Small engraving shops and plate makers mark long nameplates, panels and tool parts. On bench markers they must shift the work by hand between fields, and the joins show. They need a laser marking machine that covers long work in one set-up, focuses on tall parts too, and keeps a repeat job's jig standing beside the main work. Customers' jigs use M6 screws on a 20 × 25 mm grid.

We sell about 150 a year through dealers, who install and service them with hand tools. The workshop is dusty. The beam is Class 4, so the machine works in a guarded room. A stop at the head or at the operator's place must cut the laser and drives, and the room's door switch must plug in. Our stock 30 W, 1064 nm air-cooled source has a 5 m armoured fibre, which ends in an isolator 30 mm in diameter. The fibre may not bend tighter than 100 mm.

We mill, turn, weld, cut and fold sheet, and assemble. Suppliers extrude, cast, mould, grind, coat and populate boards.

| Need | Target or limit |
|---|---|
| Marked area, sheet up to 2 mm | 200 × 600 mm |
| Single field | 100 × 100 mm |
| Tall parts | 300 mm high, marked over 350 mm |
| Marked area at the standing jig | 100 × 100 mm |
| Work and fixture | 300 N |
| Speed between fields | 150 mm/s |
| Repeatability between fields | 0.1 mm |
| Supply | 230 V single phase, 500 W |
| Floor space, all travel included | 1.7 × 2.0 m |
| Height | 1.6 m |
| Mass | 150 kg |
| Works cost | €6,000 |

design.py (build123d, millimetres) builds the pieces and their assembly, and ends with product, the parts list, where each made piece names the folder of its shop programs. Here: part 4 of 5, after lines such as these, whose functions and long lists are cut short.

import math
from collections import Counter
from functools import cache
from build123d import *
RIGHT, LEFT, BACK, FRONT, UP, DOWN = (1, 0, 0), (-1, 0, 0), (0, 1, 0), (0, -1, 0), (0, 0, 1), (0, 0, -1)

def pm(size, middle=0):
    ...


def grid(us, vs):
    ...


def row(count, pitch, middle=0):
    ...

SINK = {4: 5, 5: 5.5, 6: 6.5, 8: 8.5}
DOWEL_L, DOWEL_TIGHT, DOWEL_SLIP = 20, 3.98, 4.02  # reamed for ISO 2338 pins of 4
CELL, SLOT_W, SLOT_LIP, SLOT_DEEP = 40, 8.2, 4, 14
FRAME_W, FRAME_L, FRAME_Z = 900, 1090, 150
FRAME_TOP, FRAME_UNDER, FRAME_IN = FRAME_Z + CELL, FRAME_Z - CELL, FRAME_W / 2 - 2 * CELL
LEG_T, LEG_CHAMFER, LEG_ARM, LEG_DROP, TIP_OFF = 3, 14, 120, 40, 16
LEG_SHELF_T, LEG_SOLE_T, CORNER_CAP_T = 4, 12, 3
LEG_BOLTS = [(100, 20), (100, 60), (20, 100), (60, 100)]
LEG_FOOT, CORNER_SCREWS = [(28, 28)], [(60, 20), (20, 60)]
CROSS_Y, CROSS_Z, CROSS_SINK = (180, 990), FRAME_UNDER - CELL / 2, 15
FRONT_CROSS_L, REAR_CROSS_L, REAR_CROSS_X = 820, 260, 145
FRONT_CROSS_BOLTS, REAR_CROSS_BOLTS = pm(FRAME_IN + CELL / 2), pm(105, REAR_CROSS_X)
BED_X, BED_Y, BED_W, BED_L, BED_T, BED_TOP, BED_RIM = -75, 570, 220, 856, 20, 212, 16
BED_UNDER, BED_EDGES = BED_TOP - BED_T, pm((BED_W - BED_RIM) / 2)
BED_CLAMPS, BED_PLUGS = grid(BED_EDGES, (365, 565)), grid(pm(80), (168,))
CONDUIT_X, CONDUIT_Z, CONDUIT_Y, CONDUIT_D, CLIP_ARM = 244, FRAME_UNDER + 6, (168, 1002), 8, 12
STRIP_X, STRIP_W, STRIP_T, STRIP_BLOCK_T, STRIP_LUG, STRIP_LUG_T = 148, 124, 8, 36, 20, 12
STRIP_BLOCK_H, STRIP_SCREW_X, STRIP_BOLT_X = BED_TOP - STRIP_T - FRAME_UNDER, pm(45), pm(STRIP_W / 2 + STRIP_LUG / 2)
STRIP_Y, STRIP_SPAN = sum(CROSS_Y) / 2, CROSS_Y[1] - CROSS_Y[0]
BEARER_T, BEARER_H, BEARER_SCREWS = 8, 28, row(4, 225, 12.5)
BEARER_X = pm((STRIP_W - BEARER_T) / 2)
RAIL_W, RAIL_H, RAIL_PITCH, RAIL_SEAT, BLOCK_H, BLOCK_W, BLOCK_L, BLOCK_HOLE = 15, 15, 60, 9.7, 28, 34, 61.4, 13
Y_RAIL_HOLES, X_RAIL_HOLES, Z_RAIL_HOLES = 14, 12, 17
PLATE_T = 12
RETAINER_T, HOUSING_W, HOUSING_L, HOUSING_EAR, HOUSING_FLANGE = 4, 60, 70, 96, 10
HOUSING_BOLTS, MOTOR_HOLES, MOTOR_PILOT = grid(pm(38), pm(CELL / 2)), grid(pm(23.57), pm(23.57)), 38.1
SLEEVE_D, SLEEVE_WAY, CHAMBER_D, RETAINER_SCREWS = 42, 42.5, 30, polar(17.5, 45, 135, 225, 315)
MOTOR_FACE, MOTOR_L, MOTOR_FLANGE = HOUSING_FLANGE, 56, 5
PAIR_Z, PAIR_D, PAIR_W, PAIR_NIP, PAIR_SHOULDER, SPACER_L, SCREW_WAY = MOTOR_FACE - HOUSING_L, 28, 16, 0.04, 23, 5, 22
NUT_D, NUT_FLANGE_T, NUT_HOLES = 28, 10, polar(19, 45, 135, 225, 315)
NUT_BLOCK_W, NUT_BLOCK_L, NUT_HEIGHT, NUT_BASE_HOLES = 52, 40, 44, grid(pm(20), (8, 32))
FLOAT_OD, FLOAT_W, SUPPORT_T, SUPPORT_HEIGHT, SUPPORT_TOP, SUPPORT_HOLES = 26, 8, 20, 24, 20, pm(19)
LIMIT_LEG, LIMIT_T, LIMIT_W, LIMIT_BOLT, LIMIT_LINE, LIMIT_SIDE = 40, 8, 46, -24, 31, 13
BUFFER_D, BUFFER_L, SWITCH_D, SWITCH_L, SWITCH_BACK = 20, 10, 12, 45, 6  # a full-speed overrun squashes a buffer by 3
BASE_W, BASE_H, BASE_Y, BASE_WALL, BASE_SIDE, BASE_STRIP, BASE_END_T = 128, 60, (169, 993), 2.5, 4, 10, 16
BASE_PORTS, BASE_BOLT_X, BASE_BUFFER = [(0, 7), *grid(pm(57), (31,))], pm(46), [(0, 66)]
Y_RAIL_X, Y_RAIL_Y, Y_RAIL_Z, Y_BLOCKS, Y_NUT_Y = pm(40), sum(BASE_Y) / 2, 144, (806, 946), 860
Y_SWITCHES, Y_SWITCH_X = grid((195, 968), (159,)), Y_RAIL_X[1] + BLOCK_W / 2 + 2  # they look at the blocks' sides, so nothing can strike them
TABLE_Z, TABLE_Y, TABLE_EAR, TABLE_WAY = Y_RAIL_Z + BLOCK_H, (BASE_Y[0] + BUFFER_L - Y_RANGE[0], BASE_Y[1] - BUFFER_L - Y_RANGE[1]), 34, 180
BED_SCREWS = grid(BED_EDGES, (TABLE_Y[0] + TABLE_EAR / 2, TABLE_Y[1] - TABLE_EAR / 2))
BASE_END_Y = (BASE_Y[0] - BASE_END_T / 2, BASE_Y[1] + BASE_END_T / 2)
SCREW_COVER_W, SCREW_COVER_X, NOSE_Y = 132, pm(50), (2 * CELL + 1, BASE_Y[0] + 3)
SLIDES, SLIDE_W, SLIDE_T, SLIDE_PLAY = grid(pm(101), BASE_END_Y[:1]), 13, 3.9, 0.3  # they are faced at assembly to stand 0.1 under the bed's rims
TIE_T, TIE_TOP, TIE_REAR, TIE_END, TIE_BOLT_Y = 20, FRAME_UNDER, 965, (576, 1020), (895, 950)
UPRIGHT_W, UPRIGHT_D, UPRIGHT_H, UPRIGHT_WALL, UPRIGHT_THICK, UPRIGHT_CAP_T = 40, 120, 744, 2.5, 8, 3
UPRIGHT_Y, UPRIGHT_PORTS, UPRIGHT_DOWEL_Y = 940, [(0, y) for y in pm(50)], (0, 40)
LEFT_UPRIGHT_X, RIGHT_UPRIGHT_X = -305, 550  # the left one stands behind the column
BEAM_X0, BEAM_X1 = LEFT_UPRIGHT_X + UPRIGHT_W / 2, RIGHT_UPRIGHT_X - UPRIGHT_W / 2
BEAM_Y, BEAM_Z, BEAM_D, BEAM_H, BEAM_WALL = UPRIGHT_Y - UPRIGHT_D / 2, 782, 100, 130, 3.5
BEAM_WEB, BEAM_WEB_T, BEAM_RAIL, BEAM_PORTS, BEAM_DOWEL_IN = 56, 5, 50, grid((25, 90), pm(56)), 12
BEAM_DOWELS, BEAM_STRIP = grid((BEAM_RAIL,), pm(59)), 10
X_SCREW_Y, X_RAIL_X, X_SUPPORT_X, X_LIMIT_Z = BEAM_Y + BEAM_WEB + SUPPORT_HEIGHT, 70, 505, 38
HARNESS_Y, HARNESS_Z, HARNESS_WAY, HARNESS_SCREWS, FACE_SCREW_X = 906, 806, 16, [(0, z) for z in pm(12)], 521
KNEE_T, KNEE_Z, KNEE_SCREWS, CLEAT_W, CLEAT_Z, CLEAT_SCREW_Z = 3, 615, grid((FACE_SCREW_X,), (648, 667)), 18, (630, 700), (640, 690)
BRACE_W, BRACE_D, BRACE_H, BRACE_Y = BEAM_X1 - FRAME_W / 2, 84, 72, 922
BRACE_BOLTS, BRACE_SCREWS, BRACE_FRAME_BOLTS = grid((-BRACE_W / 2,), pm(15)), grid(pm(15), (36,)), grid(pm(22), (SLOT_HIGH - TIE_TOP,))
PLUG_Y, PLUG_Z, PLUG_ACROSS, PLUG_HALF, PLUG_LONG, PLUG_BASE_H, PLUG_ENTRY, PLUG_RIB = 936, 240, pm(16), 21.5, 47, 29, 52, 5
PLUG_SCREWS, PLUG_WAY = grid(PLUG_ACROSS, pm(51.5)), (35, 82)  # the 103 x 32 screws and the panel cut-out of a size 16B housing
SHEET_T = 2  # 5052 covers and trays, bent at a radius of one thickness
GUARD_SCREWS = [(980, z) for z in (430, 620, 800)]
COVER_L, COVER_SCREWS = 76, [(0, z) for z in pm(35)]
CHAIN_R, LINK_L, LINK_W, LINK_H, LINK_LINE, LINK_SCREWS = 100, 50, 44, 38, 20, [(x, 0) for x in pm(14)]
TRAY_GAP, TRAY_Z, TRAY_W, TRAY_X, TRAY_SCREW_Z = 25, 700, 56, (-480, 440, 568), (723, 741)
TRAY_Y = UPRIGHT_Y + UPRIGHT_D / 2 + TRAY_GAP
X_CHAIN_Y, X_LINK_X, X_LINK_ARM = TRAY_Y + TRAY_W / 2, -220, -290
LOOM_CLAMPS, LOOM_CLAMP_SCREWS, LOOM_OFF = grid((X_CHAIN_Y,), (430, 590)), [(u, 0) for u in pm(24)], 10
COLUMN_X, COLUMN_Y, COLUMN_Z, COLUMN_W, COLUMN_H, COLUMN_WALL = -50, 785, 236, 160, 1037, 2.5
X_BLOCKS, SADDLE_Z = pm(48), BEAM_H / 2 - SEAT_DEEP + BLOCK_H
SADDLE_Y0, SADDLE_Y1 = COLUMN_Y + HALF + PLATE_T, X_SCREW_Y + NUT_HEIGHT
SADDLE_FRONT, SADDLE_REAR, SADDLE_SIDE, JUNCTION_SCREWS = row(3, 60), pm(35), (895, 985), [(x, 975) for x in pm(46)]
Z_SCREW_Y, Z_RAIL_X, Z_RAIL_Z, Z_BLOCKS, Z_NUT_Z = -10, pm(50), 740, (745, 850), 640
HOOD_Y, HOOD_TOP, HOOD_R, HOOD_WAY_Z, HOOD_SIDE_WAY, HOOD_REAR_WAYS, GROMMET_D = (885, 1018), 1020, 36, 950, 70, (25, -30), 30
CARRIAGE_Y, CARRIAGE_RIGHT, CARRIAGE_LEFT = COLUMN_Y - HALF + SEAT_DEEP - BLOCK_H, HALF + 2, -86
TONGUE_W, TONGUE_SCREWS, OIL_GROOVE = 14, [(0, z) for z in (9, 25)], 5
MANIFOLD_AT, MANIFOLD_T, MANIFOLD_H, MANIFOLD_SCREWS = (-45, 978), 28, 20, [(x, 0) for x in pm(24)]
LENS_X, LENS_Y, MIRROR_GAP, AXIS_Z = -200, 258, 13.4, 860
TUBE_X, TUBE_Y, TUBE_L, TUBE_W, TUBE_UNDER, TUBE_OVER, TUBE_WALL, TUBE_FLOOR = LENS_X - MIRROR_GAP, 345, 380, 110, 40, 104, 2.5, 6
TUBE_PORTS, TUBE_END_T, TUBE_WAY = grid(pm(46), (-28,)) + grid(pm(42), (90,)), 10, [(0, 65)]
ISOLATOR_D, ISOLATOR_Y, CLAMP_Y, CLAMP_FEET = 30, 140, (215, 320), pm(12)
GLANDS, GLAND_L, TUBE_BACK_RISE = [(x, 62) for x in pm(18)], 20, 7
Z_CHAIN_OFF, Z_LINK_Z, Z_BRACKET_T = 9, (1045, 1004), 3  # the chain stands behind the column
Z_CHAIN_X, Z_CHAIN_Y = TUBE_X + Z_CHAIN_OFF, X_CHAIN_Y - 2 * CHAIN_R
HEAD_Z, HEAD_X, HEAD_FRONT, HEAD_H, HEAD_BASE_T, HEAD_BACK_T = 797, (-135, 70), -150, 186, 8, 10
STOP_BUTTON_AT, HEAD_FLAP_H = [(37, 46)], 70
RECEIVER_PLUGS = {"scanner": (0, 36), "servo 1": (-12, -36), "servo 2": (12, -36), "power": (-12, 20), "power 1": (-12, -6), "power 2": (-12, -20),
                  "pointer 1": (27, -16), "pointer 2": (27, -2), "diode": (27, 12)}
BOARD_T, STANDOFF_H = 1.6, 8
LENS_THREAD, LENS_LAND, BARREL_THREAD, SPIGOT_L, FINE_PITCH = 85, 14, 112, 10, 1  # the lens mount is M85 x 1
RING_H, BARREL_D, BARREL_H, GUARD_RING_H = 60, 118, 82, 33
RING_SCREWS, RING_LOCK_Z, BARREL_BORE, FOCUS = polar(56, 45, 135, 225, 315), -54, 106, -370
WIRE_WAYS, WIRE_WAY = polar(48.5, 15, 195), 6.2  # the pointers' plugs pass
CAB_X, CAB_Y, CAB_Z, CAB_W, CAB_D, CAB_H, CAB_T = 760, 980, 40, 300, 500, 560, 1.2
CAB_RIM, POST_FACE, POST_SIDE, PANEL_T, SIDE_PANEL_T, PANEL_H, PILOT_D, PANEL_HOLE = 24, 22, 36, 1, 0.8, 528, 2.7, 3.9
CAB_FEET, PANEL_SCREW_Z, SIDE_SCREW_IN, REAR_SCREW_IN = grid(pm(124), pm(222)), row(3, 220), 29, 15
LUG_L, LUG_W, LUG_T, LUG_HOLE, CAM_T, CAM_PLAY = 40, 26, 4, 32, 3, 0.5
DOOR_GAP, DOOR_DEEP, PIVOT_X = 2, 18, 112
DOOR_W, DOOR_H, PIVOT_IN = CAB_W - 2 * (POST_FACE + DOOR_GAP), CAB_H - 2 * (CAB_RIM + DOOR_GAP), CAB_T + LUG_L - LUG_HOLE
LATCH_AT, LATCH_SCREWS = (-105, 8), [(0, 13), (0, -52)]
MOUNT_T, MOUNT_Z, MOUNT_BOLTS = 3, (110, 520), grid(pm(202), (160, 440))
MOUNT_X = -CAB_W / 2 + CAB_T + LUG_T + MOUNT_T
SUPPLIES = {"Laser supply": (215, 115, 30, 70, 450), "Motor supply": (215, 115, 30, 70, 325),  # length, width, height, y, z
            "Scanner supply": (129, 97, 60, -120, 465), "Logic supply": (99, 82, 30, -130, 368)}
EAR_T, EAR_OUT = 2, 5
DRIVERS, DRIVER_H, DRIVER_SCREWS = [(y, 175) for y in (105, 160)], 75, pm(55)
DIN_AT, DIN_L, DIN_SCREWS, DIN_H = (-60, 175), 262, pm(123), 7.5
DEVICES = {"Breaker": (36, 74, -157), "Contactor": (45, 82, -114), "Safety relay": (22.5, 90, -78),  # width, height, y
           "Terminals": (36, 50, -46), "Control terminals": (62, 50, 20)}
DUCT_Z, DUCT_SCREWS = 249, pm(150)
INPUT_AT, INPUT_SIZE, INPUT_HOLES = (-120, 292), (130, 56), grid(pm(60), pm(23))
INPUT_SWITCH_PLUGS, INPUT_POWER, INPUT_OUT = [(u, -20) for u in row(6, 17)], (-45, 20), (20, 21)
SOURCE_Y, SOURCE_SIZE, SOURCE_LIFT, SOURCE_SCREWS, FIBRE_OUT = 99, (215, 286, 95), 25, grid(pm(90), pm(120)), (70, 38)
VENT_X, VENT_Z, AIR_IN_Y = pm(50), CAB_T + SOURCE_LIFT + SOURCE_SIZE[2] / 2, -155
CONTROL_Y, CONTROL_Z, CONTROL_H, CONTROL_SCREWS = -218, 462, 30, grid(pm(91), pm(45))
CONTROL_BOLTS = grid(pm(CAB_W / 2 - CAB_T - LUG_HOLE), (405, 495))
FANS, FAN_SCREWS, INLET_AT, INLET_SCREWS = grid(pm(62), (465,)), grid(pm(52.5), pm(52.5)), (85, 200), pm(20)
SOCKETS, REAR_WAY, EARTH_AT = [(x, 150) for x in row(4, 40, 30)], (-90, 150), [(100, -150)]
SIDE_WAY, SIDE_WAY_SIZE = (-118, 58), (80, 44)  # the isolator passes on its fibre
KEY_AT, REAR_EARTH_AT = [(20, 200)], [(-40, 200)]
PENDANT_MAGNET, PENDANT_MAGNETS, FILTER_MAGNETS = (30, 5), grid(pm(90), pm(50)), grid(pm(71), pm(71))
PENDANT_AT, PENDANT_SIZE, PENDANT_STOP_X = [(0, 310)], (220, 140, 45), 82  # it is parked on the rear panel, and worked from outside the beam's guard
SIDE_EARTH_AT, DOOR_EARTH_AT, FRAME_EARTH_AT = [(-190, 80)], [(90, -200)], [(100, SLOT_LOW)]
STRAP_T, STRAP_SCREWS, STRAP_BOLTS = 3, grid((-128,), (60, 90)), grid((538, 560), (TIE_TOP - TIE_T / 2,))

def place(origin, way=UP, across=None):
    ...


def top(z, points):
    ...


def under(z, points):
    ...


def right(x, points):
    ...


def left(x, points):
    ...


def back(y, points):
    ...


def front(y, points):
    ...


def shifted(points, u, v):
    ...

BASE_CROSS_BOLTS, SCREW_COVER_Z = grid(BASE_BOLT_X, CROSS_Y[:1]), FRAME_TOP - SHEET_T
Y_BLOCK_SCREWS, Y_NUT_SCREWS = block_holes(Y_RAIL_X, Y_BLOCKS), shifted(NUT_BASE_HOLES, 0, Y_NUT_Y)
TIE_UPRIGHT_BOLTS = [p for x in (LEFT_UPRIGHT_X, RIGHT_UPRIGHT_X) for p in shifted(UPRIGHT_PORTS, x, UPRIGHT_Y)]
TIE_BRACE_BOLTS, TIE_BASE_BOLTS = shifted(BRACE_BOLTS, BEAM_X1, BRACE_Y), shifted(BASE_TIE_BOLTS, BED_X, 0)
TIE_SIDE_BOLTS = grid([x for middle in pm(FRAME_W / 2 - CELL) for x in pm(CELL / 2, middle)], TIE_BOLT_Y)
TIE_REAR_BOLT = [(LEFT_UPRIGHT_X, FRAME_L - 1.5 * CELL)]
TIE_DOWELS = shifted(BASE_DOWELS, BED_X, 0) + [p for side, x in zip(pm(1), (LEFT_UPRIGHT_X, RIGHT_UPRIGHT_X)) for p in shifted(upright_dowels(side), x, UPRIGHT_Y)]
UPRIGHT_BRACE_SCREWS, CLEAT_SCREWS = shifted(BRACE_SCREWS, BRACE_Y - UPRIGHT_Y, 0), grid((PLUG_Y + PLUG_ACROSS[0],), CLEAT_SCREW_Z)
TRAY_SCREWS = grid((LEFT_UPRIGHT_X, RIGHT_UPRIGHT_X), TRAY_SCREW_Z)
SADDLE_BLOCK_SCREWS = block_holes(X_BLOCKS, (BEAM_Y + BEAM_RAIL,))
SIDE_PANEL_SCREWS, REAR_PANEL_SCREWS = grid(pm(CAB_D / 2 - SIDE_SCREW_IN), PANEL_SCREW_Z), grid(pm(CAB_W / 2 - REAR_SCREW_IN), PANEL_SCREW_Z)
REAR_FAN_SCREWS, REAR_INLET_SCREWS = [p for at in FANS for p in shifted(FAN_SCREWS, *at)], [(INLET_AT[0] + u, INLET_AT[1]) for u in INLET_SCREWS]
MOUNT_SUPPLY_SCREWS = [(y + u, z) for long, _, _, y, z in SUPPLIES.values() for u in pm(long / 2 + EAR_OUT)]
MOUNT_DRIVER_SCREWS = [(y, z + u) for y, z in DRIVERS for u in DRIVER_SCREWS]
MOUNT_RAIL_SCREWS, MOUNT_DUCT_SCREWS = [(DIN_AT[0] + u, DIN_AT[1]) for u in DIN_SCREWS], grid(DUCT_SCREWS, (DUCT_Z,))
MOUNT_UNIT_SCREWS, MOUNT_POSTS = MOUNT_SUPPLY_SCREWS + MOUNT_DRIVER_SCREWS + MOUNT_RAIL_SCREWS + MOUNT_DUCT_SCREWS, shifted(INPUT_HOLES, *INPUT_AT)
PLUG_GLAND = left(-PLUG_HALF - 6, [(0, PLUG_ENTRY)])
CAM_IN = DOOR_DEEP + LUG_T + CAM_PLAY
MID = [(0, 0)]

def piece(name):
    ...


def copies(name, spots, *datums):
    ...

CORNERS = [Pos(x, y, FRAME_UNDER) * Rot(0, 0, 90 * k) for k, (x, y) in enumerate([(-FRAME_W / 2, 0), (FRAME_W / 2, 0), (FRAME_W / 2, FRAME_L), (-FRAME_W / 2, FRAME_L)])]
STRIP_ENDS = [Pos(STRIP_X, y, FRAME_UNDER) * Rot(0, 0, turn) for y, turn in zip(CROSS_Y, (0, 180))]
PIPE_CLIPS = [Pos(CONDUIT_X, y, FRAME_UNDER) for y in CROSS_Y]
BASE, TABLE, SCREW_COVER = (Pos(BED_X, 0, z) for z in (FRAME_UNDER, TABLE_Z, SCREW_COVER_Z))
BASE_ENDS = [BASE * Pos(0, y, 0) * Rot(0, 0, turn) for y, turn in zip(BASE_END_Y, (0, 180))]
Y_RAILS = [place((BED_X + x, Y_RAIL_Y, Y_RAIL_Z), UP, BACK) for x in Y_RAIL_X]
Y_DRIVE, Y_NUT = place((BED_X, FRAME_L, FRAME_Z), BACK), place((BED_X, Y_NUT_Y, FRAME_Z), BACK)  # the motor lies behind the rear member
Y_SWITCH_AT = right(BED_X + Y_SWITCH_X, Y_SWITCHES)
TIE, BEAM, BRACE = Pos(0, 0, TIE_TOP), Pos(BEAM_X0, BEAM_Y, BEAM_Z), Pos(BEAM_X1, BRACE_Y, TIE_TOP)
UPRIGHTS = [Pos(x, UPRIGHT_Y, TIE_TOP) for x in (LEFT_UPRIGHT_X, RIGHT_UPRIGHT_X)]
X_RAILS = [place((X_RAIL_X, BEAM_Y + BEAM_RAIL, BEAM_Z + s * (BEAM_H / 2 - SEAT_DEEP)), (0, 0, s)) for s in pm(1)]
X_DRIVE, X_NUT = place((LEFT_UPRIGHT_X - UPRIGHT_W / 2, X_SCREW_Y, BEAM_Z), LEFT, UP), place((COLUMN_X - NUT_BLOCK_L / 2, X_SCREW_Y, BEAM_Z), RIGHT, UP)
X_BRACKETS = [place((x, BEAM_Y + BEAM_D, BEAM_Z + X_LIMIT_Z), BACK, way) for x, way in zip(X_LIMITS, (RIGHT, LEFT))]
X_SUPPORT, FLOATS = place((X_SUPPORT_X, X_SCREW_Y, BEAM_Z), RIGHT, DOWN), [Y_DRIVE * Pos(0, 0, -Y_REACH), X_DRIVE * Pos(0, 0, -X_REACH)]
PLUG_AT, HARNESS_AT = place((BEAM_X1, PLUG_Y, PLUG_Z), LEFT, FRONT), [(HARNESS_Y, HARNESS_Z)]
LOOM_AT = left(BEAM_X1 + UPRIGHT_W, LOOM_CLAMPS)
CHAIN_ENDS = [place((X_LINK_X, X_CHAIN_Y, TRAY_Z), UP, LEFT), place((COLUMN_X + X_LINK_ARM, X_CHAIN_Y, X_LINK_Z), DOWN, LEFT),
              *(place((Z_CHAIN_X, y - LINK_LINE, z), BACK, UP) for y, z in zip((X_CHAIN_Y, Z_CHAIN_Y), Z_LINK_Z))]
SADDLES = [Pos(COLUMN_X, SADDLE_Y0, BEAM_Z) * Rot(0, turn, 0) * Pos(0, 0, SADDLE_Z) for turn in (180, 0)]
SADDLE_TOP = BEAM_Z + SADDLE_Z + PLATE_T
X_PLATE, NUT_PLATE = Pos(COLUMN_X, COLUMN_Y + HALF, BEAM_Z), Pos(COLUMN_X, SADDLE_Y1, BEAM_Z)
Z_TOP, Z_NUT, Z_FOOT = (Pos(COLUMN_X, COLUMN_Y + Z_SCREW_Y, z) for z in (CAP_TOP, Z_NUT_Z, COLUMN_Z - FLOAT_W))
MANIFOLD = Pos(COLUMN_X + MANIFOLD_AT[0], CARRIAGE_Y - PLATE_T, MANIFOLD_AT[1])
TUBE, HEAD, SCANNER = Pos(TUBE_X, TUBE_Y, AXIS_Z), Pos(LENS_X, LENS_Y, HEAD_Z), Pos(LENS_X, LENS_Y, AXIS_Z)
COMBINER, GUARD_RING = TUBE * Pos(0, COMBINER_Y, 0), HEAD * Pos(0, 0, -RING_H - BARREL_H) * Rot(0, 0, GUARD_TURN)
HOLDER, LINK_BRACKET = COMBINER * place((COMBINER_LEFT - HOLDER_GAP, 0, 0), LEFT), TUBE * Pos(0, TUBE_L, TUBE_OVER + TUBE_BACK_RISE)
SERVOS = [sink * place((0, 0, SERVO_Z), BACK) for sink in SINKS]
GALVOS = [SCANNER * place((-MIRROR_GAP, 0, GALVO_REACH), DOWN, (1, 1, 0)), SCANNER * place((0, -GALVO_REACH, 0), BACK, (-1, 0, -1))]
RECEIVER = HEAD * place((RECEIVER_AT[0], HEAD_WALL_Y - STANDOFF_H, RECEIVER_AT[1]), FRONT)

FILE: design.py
STOP_BUTTON = HEAD * front(HEAD_FRONT, STOP_BUTTON_AT)[0]
CAB, CAB_MID = Pos(CAB_X, CAB_Y, CAB_Z), Pos(CAB_X, CAB_Y, CAB_Z + CAB_H / 2)
WALL_X = CAB_W / 2 - CAB_T
DOOR = CAB_MID * place((0, -CAB_D / 2, 0), FRONT)
LATCH_ON = DOOR * Pos(*LATCH_AT)
PIVOTS = [CAB_MID * place((PIVOT_X, PIVOT_IN - CAB_D / 2, s * (DOOR_H / 2 + 1.6)), (0, 0, -s), FRONT) for s in pm(1)]
LUGS = [*(pivot * Pos(-LUG_HOLE, 0, -LUG_T) for pivot in PIVOTS),
        CAB_MID * place((LUG_W / 2 - WALL_X, DOOR_DEEP - CAB_D / 2, LATCH_AT[1] - LUG_L / 2), BACK, UP),
        *(CAB * place((math.copysign(WALL_X, x), CONTROL_Y, z), BACK, LEFT if x > 0 else RIGHT) for x, z in CONTROL_BOLTS),
        *(CAB * place((-WALL_X, y + math.copysign(LUG_HOLE, y), z), RIGHT, FRONT if y > 0 else BACK) for y, z in MOUNT_BOLTS)]
MOUNT, CONTROL_PANEL, REAR = CAB * Pos(MOUNT_X, 0, 0), CAB * Pos(0, CONTROL_Y, 0), CAB * Pos(0, CAB_D / 2, 0)
SUPPLY_AT = {name: MOUNT * place((0, y, z), RIGHT) for name, (*_, y, z) in SUPPLIES.items()}
DRIVER_AT = [MOUNT * place((0, y, z), RIGHT, UP) for y, z in DRIVERS]
DEVICE_AT = {name: MOUNT * place((0, y, DIN_AT[1]), RIGHT) for name, (*_, y) in DEVICES.items()}
INPUT, SOURCE = MOUNT * place((STANDOFF_H, *INPUT_AT), RIGHT), CAB * Pos(0, SOURCE_Y, CAB_T + SOURCE_LIFT)
CONTROLLER, KEY_SWITCH, PENDANT_ON = CONTROL_PANEL * place((0, 0, CONTROL_Z), BACK), *(REAR * s for s in back(PANEL_T, KEY_AT + PENDANT_AT))
FILTER_AT = CAB * place((0, AIR_IN_Y, 0), DOWN)
SOCKET_AT = [REAR * s for s in back(PANEL_T, SOCKETS)]  # the guard, the pendant, a pedal, a rotary axis
EARTHS = [CAB * top(CAB_T, EARTH_AT)[0], REAR * front(0, REAR_EARTH_AT)[0], CAB * left(CAB_W / 2, SIDE_EARTH_AT)[0], CAB * right(-CAB_W / 2, SIDE_EARTH_AT)[0]]
DOOR_EARTH, FRAME_EARTH = DOOR * under(-CAB_T, DOOR_EARTH_AT)[0], back(FRAME_L, FRAME_EARTH_AT)[0]


def lift(z):
    return [Pos(0, 0, z)]


def rail_screws(holes):
    return top(RAIL_SEAT, grid(row(holes, RAIL_PITCH), (0,)))


def corner_nuts(z, points, way):
    return [place((x, y, z), way, RIGHT if x > y else BACK) for x, y in points]


LIMIT_BOLT_AT, SWITCH_AT, BUFFER_AT = [(LIMIT_BOLT, 0)], left(BUFFER_L - SWITCH_BACK, [(LIMIT_SIDE, LIMIT_LINE)]), right(0, [(-LIMIT_SIDE, LIMIT_LINE)])
HOUSING_SEAT, MOTOR_SEAT, FLANGE_SEAT = top(HOUSING_FLANGE, HOUSING_BOLTS), top(MOTOR_FACE + MOTOR_FLANGE, MOTOR_HOLES), under(-NUT_FLANGE_T, NUT_HOLES)
RETAINER_SEAT, LIMIT_NUT_AT = under(PAIR_Z - RETAINER_T, RETAINER_SCREWS), left(-LIMIT_T, [(LIMIT_SIDE, LIMIT_LINE)])
CROSS_SEAT, SADDLE_SIDES = CROSS_Z - CELL / 2 + CROSS_SINK, [(y - SADDLE_Y0, PLATE_T / 2) for y in SADDLE_SIDE]
CROSS_BOLTS = grid(FRONT_CROSS_BOLTS, CROSS_Y[:1]) + grid(REAR_CROSS_BOLTS, (CROSS_Y[1] + CELL,))


# ======== Cables
MAINS, DIRECT, RETURN, SIGNAL, EARTH, ARMOUR, JACKET = "brown plastic", "red plastic", "black plastic", "grey plastic", "green plastic", "#e0c020 plastic", "black rubber"
LOOM_X, FIBRE_D, CHAIN_D = CAB_X - 48, 7, 32


def run(body, radius, *corners):
    """Points and directions along straight runs with round corners."""
    points = [Vector(c) for c in corners]
    points = [b for a, b in zip([None, *points], points) if a is None or (b - a).length > 0.1]
    ways = [(b - a).normalized() for a, b in zip(points, points[1:])]
    room = [(b - a).length * (0.98 if k in (0, len(ways) - 1) else 0.49) for k, (a, b) in enumerate(zip(points, points[1:]))]
    stations = [(points[0], ways[0])]
    for k, (before, after) in enumerate(zip(ways, ways[1:])):
        cut = min(radius * math.tan(math.radians(before.get_angle(after)) / 2), room[k], room[k + 1])
        if cut > 0.1:
            stations += [(points[k + 1] - before * cut, before), (points[k + 1] + after * cut, after)]
    return [[body, [round(v, 1) + 0.0 for v in p], [round(v, 3) + 0.0 for v in d]] for p, d in [*stations, (points[-1], ways[-1])]]


def cable(d, finish, *runs, radius=None):
    """Each run is a body's name and its corners."""
    return {"d": d, "finish": finish, "through": [p for body, *corners in runs for p in run(body, radius or 3.5 * d, *corners)]}


def on(datum, u, v, height):
    return (datum * Pos(u, v, height)).position


def tail(point, way=None, length=24):
    """From a terminal in the cabinet to the plane of the loom; those that don't look that way leave straight first."""
    out = Vector(point) + Vector(way or RIGHT) * length
    return [point, *([out] if way else []), Vector(LOOM_X, out.Y, out.Z)]


def supply_terminal(name, v):
    return tail(on(SUPPLY_AT[name], 14 - SUPPLIES[name][0] / 2, v, SUPPLIES[name][2] - 10))


def rail_terminal(name, u, side):
    return tail(on(DEVICE_AT[name], u, 32 * side, DEVICES[name][1] - 18))


def driver_terminal(k, u):
    return tail(on(DRIVER_AT[k], u, 0, DRIVER_H))


def input_terminal(at):
    return tail(on(INPUT, *at, BOARD_T))


def controller_terminal(u, v):
    return tail(on(CONTROLLER, u, -v, CONTROL_H), BACK, 32)


def socket_terminal(k):
    return tail(on(SOCKET_AT[k], 0, 0, -16), FRONT, 40)


def cabinet_wires():
    breaker, contactor, relay, terminals, control = (lambda u, side, name=name: rail_terminal(name, u, side) for name in DEVICES)
    inlet, (stud, rear_stud, right_stud, left_stud) = [tail(on(REAR, INLET_AT[0], -45, INLET_AT[1] + v), FRONT) for v in pm(10)], (on(earth, 0, 5.5, 1.6) for earth in EARTHS)
    key = [tail(on(KEY_SWITCH, 0, v, -46), FRONT, 24 + v) for v in pm(5)]
    source = [tail(on(SOURCE, x, -SOURCE_SIZE[1] / 2, 75), FRONT) for x in (-30, 0, 30)]
    pairs = [
        (5, MAINS, inlet[1], breaker(0, 1)), (3, EARTH, inlet[0], tail(stud, BACK)), (3, EARTH, tail(stud, BACK, 14), terminals(15, -1)),
        (3, EARTH, tail(rear_stud, FRONT, 80), terminals(9, -1)),
        (5, MAINS, breaker(0, -1), terminals(-14, -1)), (5, MAINS, terminals(-6, -1), contactor(0, -1)),
        (5, MAINS, contactor(-19, 1), supply_terminal("Laser supply", 40)), (5, MAINS, contactor(-12, 1), supply_terminal("Motor supply", 40)),
        (4, MAINS, contactor(-5, 1), supply_terminal("Scanner supply", 34)), (4, MAINS, terminals(-12, 1), supply_terminal("Logic supply", 32)),
        (6, DIRECT, supply_terminal("Laser supply", -30), source[0]), (6, SIGNAL, controller_terminal(60, -35), source[1]), (3, SIGNAL, relay(-8, 1), source[2]),
        *((4, DIRECT, supply_terminal("Motor supply", -10 - 14 * k), driver_terminal(k, -12)) for k in range(2)),
        *((3, SIGNAL, controller_terminal(60, 15 * k), driver_terminal(k, 24)) for k in range(2)), *((2, SIGNAL, relay(-8, -1), driver_terminal(k, 34)) for k in range(2)),
        (5, DIRECT, supply_terminal("Scanner supply", -20), control(-24, 1)), (4, SIGNAL, controller_terminal(-10, 40), control(-12, 1)),
        (4, DIRECT, supply_terminal("Logic supply", 8), controller_terminal(-10, 25)),
        (3, DIRECT, supply_terminal("Logic supply", -24), input_terminal(INPUT_POWER)), (4, SIGNAL, input_terminal(INPUT_OUT), controller_terminal(-10, -35)),
        *((2, core, supply_terminal("Logic supply", v - 8 * k), tail(on(REAR, x + 55, -25, z + 48 + v), FRONT)) for k, (x, z) in enumerate(FANS) for core, v in ((DIRECT, -6), (RETURN, -10))),
        (3, DIRECT, supply_terminal("Logic supply", -32), key[0]), (3, DIRECT, key[1], relay(8, 1)), (3, RETURN, relay(8, -1), supply_terminal("Logic supply", -37)),
        (3, DIRECT, relay(4, 1), socket_terminal(0)), (3, DIRECT, socket_terminal(0), socket_terminal(1)), (3, DIRECT, socket_terminal(1), control(12, 1)), (3, DIRECT, control(24, 1), relay(4, -1)),
        (2, DIRECT, relay(0, 1), socket_terminal(1)), (2, DIRECT, socket_terminal(1), contactor(10, 1)), (2, DIRECT, contactor(10, -1), relay(0, -1)),
        (3, DIRECT, relay(-4, -1), contactor(17, 1)), (3, RETURN, contactor(17, -1), supply_terminal("Logic supply", -37)), (2, SIGNAL, relay(-8, -1), input_terminal(INPUT_SWITCH_PLUGS[4])),
        *((3, SIGNAL, socket_terminal(k), controller_terminal(25, 20 * k - 40)) for k in (1, 2, 3)),
    ]
    wires = []
    for k, (d, finish, one, other) in enumerate(pairs):
        a, b = one[-1], other[-1]
        level, floor = CAB_Z + DUCT_Z + 7 * (k % 3 - 1), CAB_X + MOUNT_X + 7 + 5.5 * (k // 3 % 6)
        ducted = [(LOOM_X, a.Y, level), (floor, a.Y, level), (floor, b.Y, level), (LOOM_X, b.Y, level)] if abs(a.Y - b.Y) > 90 else []
        wires.append(cable(d, finish, ("frame", *one, *ducted, *other[::-1])))
    door_stud, hub = on(DOOR_EARTH, 0, 5.5, 1.6), on(EARTHS[0], 0, -5.5, 1.6)
    for panel_stud in (right_stud, left_stud):
        wires.append(cable(3, EARTH, ("frame", panel_stud, (hub.X, panel_stud.Y, panel_stud.Z), (hub.X, hub.Y, panel_stud.Z), hub), radius=10))
    plug, entry = on(SOCKET_AT[1], 0, 0, 34), on(PENDANT_ON, 60, PENDANT_SIZE[1] / 2, 24)
    wires.append(cable(6, JACKET, ("frame", plug, plug + (0, 30, 0), (entry.X, plug.Y + 30, plug.Z + 30), entry - (0, 0, 30), entry)))
    return wires + [cable(3, EARTH, ("door", door_stud, door_stud + (0, 20, 0)), ("frame", hub + (0, -30, 120), hub + (0, 0, 120), hub))]


def machine_cables():
    x_low, x_high, z_low, z_high = ([on(end, u, 0, LINK_LINE) for u in pm(LINK_L / 2)] for end in CHAIN_ENDS)
    rear_wall, slot, climb_x, gap_x = CAB_Y + CAB_D / 2, on(CAB, 0, *SIDE_WAY), BEAM_X1 + UPRIGHT_W - LOOM_OFF, CAB_X - CAB_W / 2 - 14

    def side_way(start, k, y, z):
        """The k-th cable from a terminal out of the cabinet's side, and up between it and the upright."""
        x, out, low = gap_x + 7 * (k % 2), slot.Y - 28 + 7 * k, slot.Z - 13 + 7 * (k // 2)
        return [*start, (LOOM_X, out, start[-1].Z), (LOOM_X, out, low), (x, out, low), (x, y, low), (x, y, z)]

    def climb(lane):
        return [(climb_x, X_CHAIN_Y + lane, 340), (climb_x, X_CHAIN_Y + lane, x_low[0].Z)]

    def rear_way(start, lane, rise):
        """From a terminal, out of the cabinet's back and down to the floor."""
        x, z, y = CAB_X + REAR_WAY[0] + lane, CAB_Z + REAR_WAY[1] + rise, rear_wall + 52 + rise + lane / 3
        return [*start, (LOOM_X, rear_wall - 48, z), (x, rear_wall - 48, z), (x, y, z), (x, y, 3)]

    out, fibre_x, tube_end = on(SOURCE, FIBRE_OUT[0], -SOURCE_SIZE[1] / 2, FIBRE_OUT[1]), gap_x - 10, TUBE_Y + TUBE_L + TUBE_END_T + GLAND_L
    fibre_y, fibre_lane = out.Y - CHAIN_R - 4, Vector(-Z_CHAIN_OFF, 0, 0)
    cables = [cable(CHAIN_D, "black plastic", ("frame", x_low[1], x_low[1] - (1, 0, 0)), ("carriage", x_high[1] - (1, 0, 0), x_high[1])),
              cable(CHAIN_D, "black plastic", ("carriage", z_low[1], z_low[1] + (0, 0, 1)), ("arm", z_high[1] + (0, 0, 1), z_high[1])),
              cable(FIBRE_D, ARMOUR, ("frame", out, (out.X, fibre_y, out.Z), (fibre_x, fibre_y, out.Z), (fibre_x, X_CHAIN_Y, out.Z), *climb(0), x_low[1]),  # 3.6 m of its 5; the rest lies coiled in the cabinet
                    ("carriage", x_high[1], (TUBE_X, X_CHAIN_Y, x_high[1].Z), z_low[1] + fibre_lane),
                    ("arm", z_high[1] + fibre_lane, (TUBE_X, Z_CHAIN_Y, AXIS_Z), on(TUBE, 0, ISOLATOR_Y + 232, 0)), radius=CHAIN_R)]
    strip_y, strip_top, in_head = JUNCTION_SCREWS[0][1], SADDLE_TOP + 26, AXIS_Z + TUBE_WAY[0][1]
    scanner_in = [(TUBE_X - 5, 276, in_head), (TUBE_X - 35, 226, in_head + 30), on(RECEIVER, *RECEIVER_PLUGS["power"], 62), on(RECEIVER, *RECEIVER_PLUGS["power"], BOARD_T)]
    stop_in = [(TUBE_X + 6, 284, in_head), (TUBE_X + 30, 250, in_head + 35), on(STOP_BUTTON, 0, 117, -62), on(STOP_BUTTON, 0, 0, -62), on(STOP_BUTTON, 0, 0, -45)]
    for k, (d, s, z_lane, (gland_x, gland_z), inside) in enumerate(((9, -1, 1, GLANDS[0], scanner_in), (5, 1, 10, GLANDS[1], stop_in))):
        x, z, lane, (into, out_of) = TUBE_X + gland_x, AXIS_Z + gland_z, 9 * s, (COLUMN_X + way + 5 * s for way in HOOD_REAR_WAYS)
        y = X_CHAIN_Y + lane
        cables.append(cable(d, JACKET, ("frame", *side_way(rail_terminal("Control terminals", 18 * s, -1), k, y, 220), *climb(lane), x_low[1] + (0, lane, 0)),
                            ("carriage", x_high[1] + (0, lane, 0), (into - 60, y, x_high[1].Z), (into, y, HOOD_WAY_Z), (into, strip_y, HOOD_WAY_Z), (into, strip_y, strip_top))))
        cables.append(cable(d, JACKET, ("carriage", (out_of, strip_y, strip_top), (out_of, strip_y, HOOD_WAY_Z), (out_of, X_CHAIN_Y, HOOD_WAY_Z + 10 * k), (Z_CHAIN_X + z_lane, X_CHAIN_Y, HOOD_WAY_Z + 10 * k), z_low[1] + (z_lane, 0, 0)),
                            ("arm", z_high[1] + (z_lane, 0, 0), (Z_CHAIN_X + z_lane, Z_CHAIN_Y, z), (x, tube_end + 25, z), (x, TUBE_Y + TUBE_L - 40, z), (inside[0][0], TUBE_Y + 40, in_head), *inside)))
    plug_in, motor = [on(PLUG_AT, *p) for p in ((-88, 0, PLUG_ENTRY), (0, 0, PLUG_ENTRY), (0, 0, PLUG_BASE_H))], on(X_DRIVE, 0, 0, MOTOR_FACE + 40)
    harness = [on(PLUG_AT, 0, 0, 12), Vector(BEAM_X1 + 22, PLUG_Y, PLUG_Z), Vector(BEAM_X1 + 22, HARNESS_Y, PLUG_Z + 100), Vector(BEAM_X1 + 22, HARNESS_Y, HARNESS_Z)]
    switches = [[on(bracket * SWITCH_AT[0], 0, 0, SWITCH_L + off) for off in (16, 0)] for bracket in X_BRACKETS]
    beside, behind = Vector(0, 0, -4.5), switches[0][0]
    cables += [cable(6, JACKET, ("frame", *side_way(driver_terminal(1, -32), 2, plug_in[0].Y, PLUG_Z), *plug_in), radius=19),
               cable(6, JACKET, ("frame", *harness, (motor.X, HARNESS_Y, HARNESS_Z), (motor.X, HARNESS_Y, BEAM_Z), motor - (0, 28.2, 0)), radius=12),
               cable(3, JACKET, ("frame", *side_way(input_terminal(INPUT_SWITCH_PLUGS[0]), 3, plug_in[0].Y, PLUG_Z + beside.Z), *(p + beside for p in plug_in))),
               cable(3, JACKET, ("frame", *(p + beside for p in harness), (motor.X + 20, HARNESS_Y, HARNESS_Z + beside.Z), (motor.X + 20, HARNESS_Y, 825), (motor.X + 20, behind.Y, 825), *switches[0])),
               cable(3, JACKET, ("frame", *side_way(input_terminal(INPUT_SWITCH_PLUGS[1]), 4, X_CHAIN_Y + 15, 220), *climb(15)[:1], (climb_x, X_CHAIN_Y + 15, switches[1][0].Z), (climb_x - 40, switches[1][0].Y, switches[1][0].Z), *switches[1]))]
    motor, way_out = on(Y_DRIVE, 0, 0, MOTOR_FACE + 40), rear_way(driver_terminal(0, -32), 0, -4)
    cables.append(cable(6, JACKET, ("frame", *way_out, (motor.X, way_out[-1][1], 3), (motor.X, motor.Y, 3), motor - (0, 0, 28.2))))
    ahead, drop_x = CROSS_Y[0] - CELL / 2 - 6, REAR_CROSS_X + REAR_CROSS_L / 2 + 20
    for k, switch in enumerate(Y_SWITCH_AT):
        end, bend, way_out, x = on(switch, 0, 0, SWITCH_L), on(switch, 0, 0, SWITCH_L + 16), rear_way(input_terminal(INPUT_SWITCH_PLUGS[k + 2]), 10 * k - 5, 4), drop_x + 5 * k
        onward = ([(x, CONDUIT_Y[1] + 5, CONDUIT_Z), (CONDUIT_X, CONDUIT_Y[1] + 5, CONDUIT_Z), (CONDUIT_X, ahead, CONDUIT_Z), (bend.X, ahead, CONDUIT_Z), (bend.X, ahead, bend.Z)] if k == 0 else
                  [(x, CONDUIT_Y[1] + 5, CONDUIT_Z + 8), (x, TIE_REAR - 5, CONDUIT_Z + 8), (bend.X, TIE_REAR - 5, CONDUIT_Z + 8)])
        cables.append(cable(3, JACKET, ("frame", *way_out, (x, way_out[-1][1], 3), (x, CONDUIT_Y[1] + 5, 3), *onward, bend, end), radius=6))
    bond, way_out = on(FRAME_EARTH, 0, 5.5, 1.1), rear_way(rail_terminal("Terminals", 15, 1), 0, 7.5)
    cables.append(cable(3, EARTH, ("frame", *way_out, (bond.X, way_out[-1][1], 3), (bond.X, bond.Y + 24, 3), bond + (0, 24, 0), bond)))
    oil, behind, groove = on(MANIFOLD, 0, -MANIFOLD_T / 2, -MANIFOLD_H / 2 - 2), CARRIAGE_Y + 4, Z_NUT_Z + NUT_BLOCK_L - OIL_GROOVE / 2
    return cables + [cable(4, JACKET, ("arm", oil, (oil.X, oil.Y, 905), (COLUMN_X, oil.Y, 905), (COLUMN_X, behind, 905), (COLUMN_X, behind, groove), on(Z_NUT, 0, -12, groove - Z_NUT_Z)), radius=12)]  # the oil line


def head_wires():
    def plug(name, out):
        return [on(RECEIVER, *RECEIVER_PLUGS[name], height) for height in (BOARD_T, out)]

    def socket(k, u, high):
        return [on(SERVOS[k], u, v, 22) for v in (-high, -4)]

    def motor(k):
        return [on(GALVOS[k], 0, 0, z) for z in (-42, -22)]

    way_z, floor, diode = AXIS_Z + TUBE_WAY[0][1] - 8, HEAD_Z + HEAD_BASE_T + 17, on(HOLDER, 0, 0, 10)
    pointers = [[(LENS_X + x, LENS_Y + y, floor), on(HEAD, x, y, -RING_H), on(GUARD_RING, side * (BARREL_BORE / 2 - 2), 0, -SPIGOT_L), on(GUARD_RING, side * (BARREL_BORE / 2 - 2), 0, -GUARD_RING_H)]
                for (x, y), side in zip(WIRE_WAYS, (1, -1))]
    runs = [(4, *plug("servo 1", 50), *socket(0, -12, 40)), (4, *plug("servo 2", 70), *socket(1, -12, 50)),
            (4, *plug("power 1", 56), *socket(0, -20, 60)), (4, *plug("power 2", 80), on(SERVOS[1], -20, -60, 80), *socket(1, -20, 60)),
            (4, *plug("scanner", 50), on(RECEIVER, *RECEIVER_PLUGS["power"], 40), on(RECEIVER, *RECEIVER_PLUGS["power"], BOARD_T)),  # the scanner cable's pairs fork off at its power plug
            (4, *socket(0, 16, 80)[::-1], *motor(0)), (4, *socket(1, 16, 70)[::-1], motor(1)[0] + (0, 0, 74), *motor(1))]
    twins = [(*plug("pointer 1", 50), (LENS_X - 65, LENS_Y - 50, floor), (LENS_X + 43, LENS_Y - 50, floor), (LENS_X + 43, LENS_Y, floor), *pointers[0]),
             (*plug("pointer 2", 30), (LENS_X - 58, LENS_Y - 4, floor), *pointers[1]),
             (*plug("diode", 20), (TUBE_X - 20, 284, way_z), (TUBE_X, 284, way_z), (TUBE_X, TUBE_Y + 25, way_z), diode + (-4, 0, 45), diode - (4, 0, 0), diode)]
    return ([cable(d, SIGNAL, ("arm", *corners)) for d, *corners in runs]
            + [cable(1.2, core, ("arm", *(Vector(c) + (s, s, s) for c in corners)), radius=6) for corners in twins for core, s in zip((DIRECT, RETURN), pm(0.5))])


if __name__ == "__main__":
    assembly = Compound(children=[
        # The frame
        Pos(0, CELL, FRAME_Z) * piece("Front member"),  # Front member
        *copies("Side member", [Pos(s * (FRAME_W / 2 - CELL), FRAME_L / 2, FRAME_Z) * Rot(0, 0, 90 * s) for s in pm(1)]),  # Side member
        Pos(0, FRAME_L - CELL, FRAME_Z) * Rot(0, 0, 180) * piece("Rear member"),  # Rear member
        *copies("Leg wrap", CORNERS),  # Leg wrap
        *copies("Leg shelf", CORNERS),  # Leg shelf
        *copies("Leg sole", lift(-LEG_DROP), *CORNERS),  # Leg sole
        *copies("Leg bolt", under(-LEG_SHELF_T, LEG_BOLTS), *CORNERS),  # Leg bolt
        *copies("T-nut M8", corner_nuts(0, LEG_BOLTS, DOWN), *CORNERS),  # T-nut M8
        *copies("Corner cap", lift(2 * CELL), *CORNERS),  # Corner cap
        *copies("Corner screw", top(2 * CELL + CORNER_CAP_T, CORNER_SCREWS), *CORNERS),  # Corner screw
        *copies("T-nut M5", corner_nuts(2 * CELL, CORNER_SCREWS, UP), *CORNERS),  # T-nut M5
        *copies("Foot pad", top(-FRAME_UNDER, LEG_FOOT), *CORNERS),  # Foot pad
        *copies("Leg stud", top(-FRAME_UNDER, LEG_FOOT), *CORNERS),  # Leg stud
        *copies("Foot nut", under(-LEG_DROP, LEG_FOOT), *CORNERS),  # Foot nut
        Pos(0, CROSS_Y[0], CROSS_Z) * piece("Front cross"),  # Front cross
        Pos(REAR_CROSS_X, CROSS_Y[1] + CELL / 2, CROSS_Z) * piece("Rear cross"),  # Rear cross
        *copies("Cross bolt", under(CROSS_SEAT, CROSS_BOLTS)),  # Cross bolt
        *copies("T-nut M8", [place((x, y, FRAME_UNDER), DOWN, BACK if y == CROSS_Y[0] else RIGHT) for x, y in CROSS_BOLTS]),  # T-nut M8
        *copies("Strip block", STRIP_ENDS),  # Strip block
        *copies("Strip bolt", top(STRIP_LUG_T, grid(STRIP_BOLT_X, (0,))), *STRIP_ENDS),  # Strip bolt
        *copies("T-nut M6", top(0, grid(STRIP_BOLT_X, (0,))), *STRIP_ENDS),  # T-nut M6
        Pos(STRIP_X, STRIP_Y, BED_TOP - STRIP_T) * piece("Fixture strip"),  # Fixture strip
        *copies("Strip bearer", top(BED_TOP - STRIP_T, grid(BEARER_X, (0,))), Pos(STRIP_X, STRIP_Y)),  # Strip bearer
        *copies("Bearer screw", under(BED_TOP - STRIP_T - BEARER_H, grid(BEARER_X, BEARER_SCREWS)), Pos(STRIP_X, STRIP_Y)),  # Bearer screw
        *copies("Strip screw", top(BED_TOP - FRAME_UNDER, grid(STRIP_SCREW_X, (0,))), *STRIP_ENDS),  # Strip screw
        Pos(CONDUIT_X, CONDUIT_Y[0], CONDUIT_Z) * piece("Conduit"),  # Conduit
        *copies("Pipe clip", PIPE_CLIPS),  # Pipe clip
        *copies("Clip screw", top(EAR_T, [(CLIP_ARM, 0)]), *PIPE_CLIPS),  # Clip screw
        *copies("T-nut M5", top(0, [(CLIP_ARM, 0)]), *PIPE_CLIPS),  # T-nut M5
        # The table's base
        BASE * piece("Table base"),  # Table base
        *copies("Base bolt", under(CROSS_SEAT - FRAME_UNDER, BASE_CROSS_BOLTS), BASE),  # Base bolt
        *copies("Base end", BASE_ENDS),  # Base end
        *copies("End screw", front(SINK[5] - BASE_END_T / 2, BASE_PORTS), *BASE_ENDS),  # End screw
        *copies("Buffer", back(BASE_END_T / 2, BASE_BUFFER), *BASE_ENDS),  # Buffer
        *copies("Y rail", Y_RAILS),  # Y rail
        *copies("Rail screw", rail_screws(Y_RAIL_HOLES), *Y_RAILS),  # Rail screw
        *copies("Limit switch", Y_SWITCH_AT),  # Limit switch
        *copies("Limit nut", right(BED_X + BASE_W / 2, Y_SWITCHES)),  # Limit nut
        SCREW_COVER * piece("Screw cover"),  # Screw cover
        *copies("Cover screw", top(SHEET_T, grid(SCREW_COVER_X, BASE_END_Y)), SCREW_COVER),  # Cover screw
        *copies("Bed slide", top(0, SLIDES), SCREW_COVER),  # Bed slide
        Y_DRIVE * piece("Drive housing"),  # Drive housing
        *copies("Pair outer", lift(PAIR_Z), Y_DRIVE),  # Pair outer
        *copies("Retainer", lift(PAIR_Z - RETAINER_T), Y_DRIVE),  # Retainer
        *copies("Retainer screw", RETAINER_SEAT, Y_DRIVE),  # Retainer screw
        *copies("Housing bolt", HOUSING_SEAT, Y_DRIVE),  # Housing bolt
        *copies("T-nut M6", top(0, HOUSING_BOLTS), Y_DRIVE),  # T-nut M6
        *copies("Stepper", lift(MOTOR_FACE), Y_DRIVE),  # Stepper
        *copies("Motor screw", MOTOR_SEAT, Y_DRIVE),  # Motor screw
        *copies("Float outer", lift(-FLOAT_W / 2), FLOATS[0]),  # Float outer
        # The portal
        TIE * piece("Tie plate"),  # Tie plate
        *copies("Frame bolt", under(SINK[8] - TIE_T, TIE_SIDE_BOLTS + TIE_REAR_BOLT), TIE),  # Frame bolt
        *copies("T-nut M8", [place((x, y, 0), DOWN, BACK) for x, y in TIE_SIDE_BOLTS] + under(0, TIE_REAR_BOLT), TIE),  # T-nut M8
        *copies("Tie screw", under(SINK[6] - TIE_T, TIE_BASE_BOLTS), TIE),  # Tie screw
        *copies("Tie bolt", under(SINK[8] - TIE_T, TIE_UPRIGHT_BOLTS + TIE_BRACE_BOLTS), TIE),  # Tie bolt
        *copies("Dowel", top(-DOWEL_L / 2, TIE_DOWELS), TIE),  # Dowel
        UPRIGHTS[0] * piece("Left upright"),  # Left upright
        UPRIGHTS[1] * piece("Right upright"),  # Right upright
        *copies("Upright cap", lift(UPRIGHT_H), *UPRIGHTS),  # Upright cap
        *copies("Upright cap screw", top(UPRIGHT_H + UPRIGHT_CAP_T, UPRIGHT_PORTS), *UPRIGHTS),  # Upright cap screw
        BRACE * piece("Upright brace"),  # Upright brace
        *copies("Brace bolt", right(-SINK[8], BRACE_FRAME_BOLTS), BRACE),  # Brace bolt
        *copies("T-nut M8", right(-BRACE_W, BRACE_FRAME_BOLTS), BRACE),  # T-nut M8
        *copies("Brace screw", right(UPRIGHT_WALL - UPRIGHT_W / 2, UPRIGHT_BRACE_SCREWS), UPRIGHTS[1]),  # Brace screw
        PLUG_AT * piece("Plug base"),  # Plug base
        PLUG_AT * piece("Plug hood"),  # Plug hood

        *copies("Plug screw", top(3, PLUG_SCREWS), PLUG_AT),  # Plug screw
        *copies("Split gland", PLUG_GLAND, PLUG_AT),  # Split gland
        *copies("Wall grommet", left(BEAM_X0 - UPRIGHT_W, HARNESS_AT) + right(BEAM_X0, HARNESS_AT) + left(BEAM_X1, HARNESS_AT)),  # Wall grommet
        BEAM * piece("Beam"),  # Beam
        *copies("Beam bolt", left(-UPRIGHT_WALL, BEAM_PORTS) + right(BEAM_X1 - BEAM_X0 + UPRIGHT_WALL, BEAM_PORTS), BEAM),  # Beam bolt
        *copies("Dowel", left(BEAM_DOWEL_IN, BEAM_DOWELS) + right(BEAM_X1 - BEAM_X0 - BEAM_DOWEL_IN, BEAM_DOWELS), BEAM),  # Dowel
        place((FACE_SCREW_X, BEAM_Y + BEAM_WALL, HARNESS_Z), BACK, UP) * piece("Harness clamp"),  # Harness clamp
        *copies("Harness screw", front(BEAM_Y, shifted(HARNESS_SCREWS, FACE_SCREW_X, HARNESS_Z))),  # Harness screw
        Pos(0, BEAM_Y, 0) * piece("Knee"),  # Knee
        Pos() * piece("Knee cleat"),  # Knee cleat
        *copies("Knee screw", front(BEAM_Y, KNEE_SCREWS)),  # Knee screw
        *copies("Cleat screw", left(BEAM_X1 - CLEAT_W, CLEAT_SCREWS)),  # Cleat screw
        *copies("X rail", X_RAILS),  # X rail
        *copies("Rail screw", rail_screws(X_RAIL_HOLES), *X_RAILS),  # Rail screw
        X_DRIVE * piece("Drive housing"),  # Drive housing
        *copies("Pair outer", lift(PAIR_Z), X_DRIVE),  # Pair outer
        *copies("Retainer", lift(PAIR_Z - RETAINER_T), X_DRIVE),  # Retainer
        *copies("Retainer screw", RETAINER_SEAT, X_DRIVE),  # Retainer screw
        *copies("Housing bolt", HOUSING_SEAT, X_DRIVE),  # Housing bolt
        *copies("Stepper", lift(MOTOR_FACE), X_DRIVE),  # Stepper
        *copies("Motor screw", MOTOR_SEAT, X_DRIVE),  # Motor screw
        X_SUPPORT * piece("Screw support"),  # Screw support
        *copies("Float outer", lift(-FLOAT_W / 2), FLOATS[1]),  # Float outer
        *copies("X support bolt", back(SUPPORT_TOP, grid(SUPPORT_HOLES, (0,))), X_SUPPORT),  # X support bolt
        *copies("Limit bracket", X_BRACKETS),  # Limit bracket
        *copies("Limit bolt", top(LIMIT_T, LIMIT_BOLT_AT), *X_BRACKETS),  # Limit bolt
        *copies("Limit switch", SWITCH_AT, *X_BRACKETS),  # Limit switch
        *copies("Limit nut", LIMIT_NUT_AT, *X_BRACKETS),  # Limit nut
        *copies("Buffer", BUFFER_AT, *X_BRACKETS),  # Buffer
        Pos(LEFT_UPRIGHT_X, BEAM_Y, BEAM_Z) * piece("Motor cover"),  # Motor cover
        *copies("Motor cover screw", front(BEAM_Y - SHEET_T, shifted(COVER_SCREWS, LEFT_UPRIGHT_X, BEAM_Z))),  # Motor cover screw
        Pos(BEAM_X1 + UPRIGHT_W, UPRIGHT_Y, BEAM_Z) * piece("Cable guard"),  # Cable guard
        *copies("Guard screw", right(BEAM_X1 + UPRIGHT_W + SHEET_T, GUARD_SCREWS)),  # Guard screw
        *copies("Loom clamp", LOOM_AT),  # Loom clamp
        *copies("Loom screw", under(-SHEET_T, LOOM_CLAMP_SCREWS), *LOOM_AT),  # Loom screw
        Pos(0, TRAY_Y, TRAY_Z) * piece("Chain tray"),  # Chain tray
        *copies("Tray spacer", front(TRAY_Y, TRAY_SCREWS)),  # Tray spacer
        *copies("Tray screw", back(TRAY_Y + SHEET_T, TRAY_SCREWS)),  # Tray screw
        CHAIN_ENDS[0] * piece("Chain end"),  # Chain end
        *copies("Chain screw", under(-SHEET_T, LINK_SCREWS), CHAIN_ENDS[0]),  # Chain screw
        # The cabinet
        CAB * piece("Cabinet floor"),  # Cabinet floor
        CAB * Pos(0, 0, CAB_H) * piece("Cabinet top"),  # Cabinet top
        *copies("Front post", [Pos(s * CAB_W / 2, -CAB_D / 2, 0) * Rot(0, 90 + 90 * s, 0) for s in pm(1)], CAB_MID),  # Front post
        *copies("Rear post", [Pos(s * CAB_W / 2, CAB_D / 2, 0) * Rot(180, 90 + 90 * s, 0) for s in pm(1)], CAB_MID),  # Rear post
        *copies("Weld lug", LUGS),  # Weld lug
        *copies("Weld nut", top(CAB_T, CAB_FEET), CAB),  # Weld nut
        *copies("Foot pad", top(-CAB_Z, CAB_FEET), CAB),  # Foot pad
        *copies("Cabinet stud", top(-CAB_Z, CAB_FEET), CAB),  # Cabinet stud
        *copies("Foot nut", under(0, CAB_FEET), CAB),  # Foot nut
        *copies("Earth stud", EARTHS),  # Earth stud
        *copies("Earth lug", lift(1), *EARTHS),  # Earth lug
        *copies("Earth washer", lift(2), *EARTHS),  # Earth washer
        *copies("Earth nut", lift(2.6), *EARTHS),  # Earth nut
        FRAME_EARTH * piece("T-nut M5"),  # T-nut M5
        FRAME_EARTH * piece("Earth washer"),  # Earth washer
        *copies("Earth lug", lift(0.6), FRAME_EARTH),  # Earth lug
        *copies("Earth screw", lift(1.6), FRAME_EARTH),  # Earth screw
        Pos(0, 0, CAB_Z) * piece("Cabinet strap"),  # Cabinet strap
        *copies("Strap screw", top(CAB_T, STRAP_SCREWS), CAB),  # Strap screw
        *copies("Stop nut M4", under(-STRAP_T, STRAP_SCREWS), CAB),  # Stop nut M4
        *copies("Strap washer", back(TIE_END[1] + STRAP_T, STRAP_BOLTS)),  # Strap washer
        *copies("Strap bolt", back(TIE_END[1] + STRAP_T + 1.6, STRAP_BOLTS)),  # Strap bolt
        FILTER_AT * piece("Air filter"),  # Air filter
        *copies("Filter magnet", top(0, FILTER_MAGNETS), FILTER_AT),  # Filter magnet
        *copies("Source spacer", top(-SOURCE_LIFT, SOURCE_SCREWS), SOURCE),  # Source spacer
        SOURCE * piece("Laser source"),  # Laser source
        *copies("Source screw", under(-SOURCE_LIFT - CAB_T, SOURCE_SCREWS), SOURCE),  # Source screw
        *copies("Vent seal", front(0, [(0, VENT_Z)]), REAR),  # Vent seal
        MOUNT * piece("Mounting plate"),  # Mounting plate
        *copies("Clinch nut M4", left(-MOUNT_T, MOUNT_UNIT_SCREWS), MOUNT),  # Clinch nut M4
        *copies("Clinch nut M3", left(-MOUNT_T, MOUNT_POSTS), MOUNT),  # Clinch nut M3
        *copies("Lug washer", right(0, MOUNT_BOLTS), MOUNT),  # Lug washer
        *copies("Lug screw", right(0.5, MOUNT_BOLTS), MOUNT),  # Lug screw
        SUPPLY_AT["Laser supply"] * piece("Laser supply"),  # Laser supply
        SUPPLY_AT["Motor supply"] * piece("Motor supply"),  # Motor supply
        SUPPLY_AT["Scanner supply"] * piece("Scanner supply"),  # Scanner supply
        SUPPLY_AT["Logic supply"] * piece("Logic supply"),  # Logic supply
        *copies("Stepper driver", DRIVER_AT),  # Stepper driver
        *copies("DIN rail", right(0, [DIN_AT]), MOUNT),  # DIN rail
        *copies("Wire duct", right(0, [(0, DUCT_Z)]), MOUNT),  # Wire duct
        *copies("Unit screw", right(EAR_T, MOUNT_SUPPLY_SCREWS + MOUNT_DRIVER_SCREWS + MOUNT_DUCT_SCREWS) + right(1, MOUNT_RAIL_SCREWS), MOUNT),  # Unit screw
        DEVICE_AT["Breaker"] * piece("Breaker"),  # Breaker
        DEVICE_AT["Contactor"] * piece("Contactor"),  # Contactor
        DEVICE_AT["Safety relay"] * piece("Safety relay"),  # Safety relay
        DEVICE_AT["Terminals"] * piece("Terminals"),  # Terminals
        DEVICE_AT["Control terminals"] * piece("Control terminals"),  # Control terminals
        *copies("Standoff", top(-STANDOFF_H, INPUT_HOLES), INPUT),  # Standoff
        INPUT * piece("Input board"),  # Input board
        *copies("Board screw", top(BOARD_T, INPUT_HOLES), INPUT),  # Board screw
        CONTROL_PANEL * piece("Controller panel"),  # Controller panel
        *copies("Lug screw", front(-SHEET_T, CONTROL_BOLTS), CONTROL_PANEL),  # Lug screw
        CONTROLLER * piece("Controller"),  # Controller
        *copies("Controller screw", under(-SHEET_T, CONTROL_SCREWS), CONTROLLER),  # Controller screw
        KEY_SWITCH * piece("Key switch"),  # Key switch
        *copies("Switch nut", under(-PANEL_T, MID), KEY_SWITCH),  # Switch nut
        PENDANT_ON * piece("Pendant"),  # Pendant
        *copies("Pendant stop", top(PENDANT_SIZE[2], [(PENDANT_STOP_X, -35)]), PENDANT_ON),  # Pendant stop
        *copies("Pendant magnet", top(0, PENDANT_MAGNETS), PENDANT_ON),  # Pendant magnet
        *copies("Socket cap", SOCKET_AT[2:]),  # Socket cap
        SOCKET_AT[0] * piece("Guard plug"),  # Guard plug
        SOCKET_AT[1] * piece("Pendant plug"),  # Pendant plug
        REAR * piece("Rear panel"),  # Rear panel
        *copies("Fan", front(0, FANS), REAR),  # Fan
        *copies("Fan screw", back(PANEL_T, REAR_FAN_SCREWS), REAR),  # Fan screw
        *copies("Stop nut M4", front(-25, REAR_FAN_SCREWS), REAR),  # Stop nut M4
        *copies("Mains inlet", back(0, [INLET_AT]), REAR),  # Mains inlet
        *copies("Inlet screw", back(PANEL_T, REAR_INLET_SCREWS), REAR),  # Inlet screw
        *copies("Stop nut M3", front(-4, REAR_INLET_SCREWS), REAR),  # Stop nut M3
        *copies("Socket", SOCKET_AT),  # Socket
        *copies("Socket nut", front(0, SOCKETS), REAR),  # Socket nut
        *copies("Rear gland", back(PANEL_T, [REAR_WAY]), REAR),  # Rear gland
        *copies("Gland nut", front(0, [REAR_WAY]), REAR),  # Gland nut
        CAB_MID * Pos(CAB_W / 2, 0, 0) * piece("Right panel"),  # Right panel
        CAB_MID * Pos(-CAB_W / 2 - SIDE_PANEL_T, 0, 0) * piece("Left panel"),  # Left panel
        *copies("Side grommet", left(-CAB_W / 2 - SIDE_PANEL_T, [SIDE_WAY]), CAB),  # Side grommet
        *copies("Panel screw", left(-CAB_W / 2 - SIDE_PANEL_T, SIDE_PANEL_SCREWS) + right(CAB_W / 2 + SIDE_PANEL_T, SIDE_PANEL_SCREWS) + back(CAB_D / 2 + PANEL_T, REAR_PANEL_SCREWS), CAB_MID),  # Panel screw
        *copies("Door pivot", PIVOTS),  # Door pivot
        PIVOTS[0] * piece("Door washer"),  # Door washer
        # The door, and its latch
        DOOR * piece("Door"),  # Door
        DOOR_EARTH * piece("Earth stud"),  # Earth stud
        *copies("Earth lug", lift(1), DOOR_EARTH),  # Earth lug
        *copies("Earth washer", lift(2), DOOR_EARTH),  # Earth washer
        *copies("Earth nut", lift(2.6), DOOR_EARTH),  # Earth nut
        LATCH_ON * piece("Latch plate"),  # Latch plate
        *copies("Latch screw", under(-CAB_T, LATCH_SCREWS), LATCH_ON),  # Latch screw
        LATCH_ON * piece("Latch handle"),  # Latch handle
        LATCH_ON * Pos(0, 0, -CAM_IN) * piece("Latch cam"),  # Latch cam
        *copies("Cam screw", under(-CAM_IN - CAM_T, MID), LATCH_ON),  # Cam screw
        # The table
        TABLE * piece("Table carriage"),  # Table carriage
        *copies("Rail block", [Pos(y - Y_RAIL_Y, 0, 0) for y in Y_BLOCKS], *Y_RAILS),  # Rail block
        *copies("Block screw", top(PLATE_T - SINK[4], Y_BLOCK_SCREWS), TABLE),  # Block screw
        Y_NUT * piece("Ball nut"),  # Ball nut
        Y_NUT * piece("Table nut housing"),  # Table nut housing
        *copies("Flange screw", FLANGE_SEAT, Y_NUT),  # Flange screw
        *copies("Y nut screw", top(PLATE_T - SINK[5], Y_NUT_SCREWS), TABLE),  # Y nut screw
        Pos(BED_X, 0, BED_UNDER) * piece("Bed"),  # Bed
        *copies("Bed screw", top(BED_TOP - TABLE_Z, BED_SCREWS), TABLE),  # Bed screw
        *copies("Bed plug", top(BED_TOP - TABLE_Z, BED_PLUGS), TABLE),  # Bed plug
        # The X carriage with the column
        *copies("Saddle", SADDLES),  # Saddle
        *copies("Rail block", [Pos(COLUMN_X + x - X_RAIL_X, 0, 0) for x in X_BLOCKS], *X_RAILS),  # Rail block
        *copies("Block screw", top(PLATE_T - SINK[4], shifted(SADDLE_BLOCK_SCREWS, 0, -SADDLE_Y0)), *SADDLES),  # Block screw
        X_PLATE * piece("X plate"),  # X plate
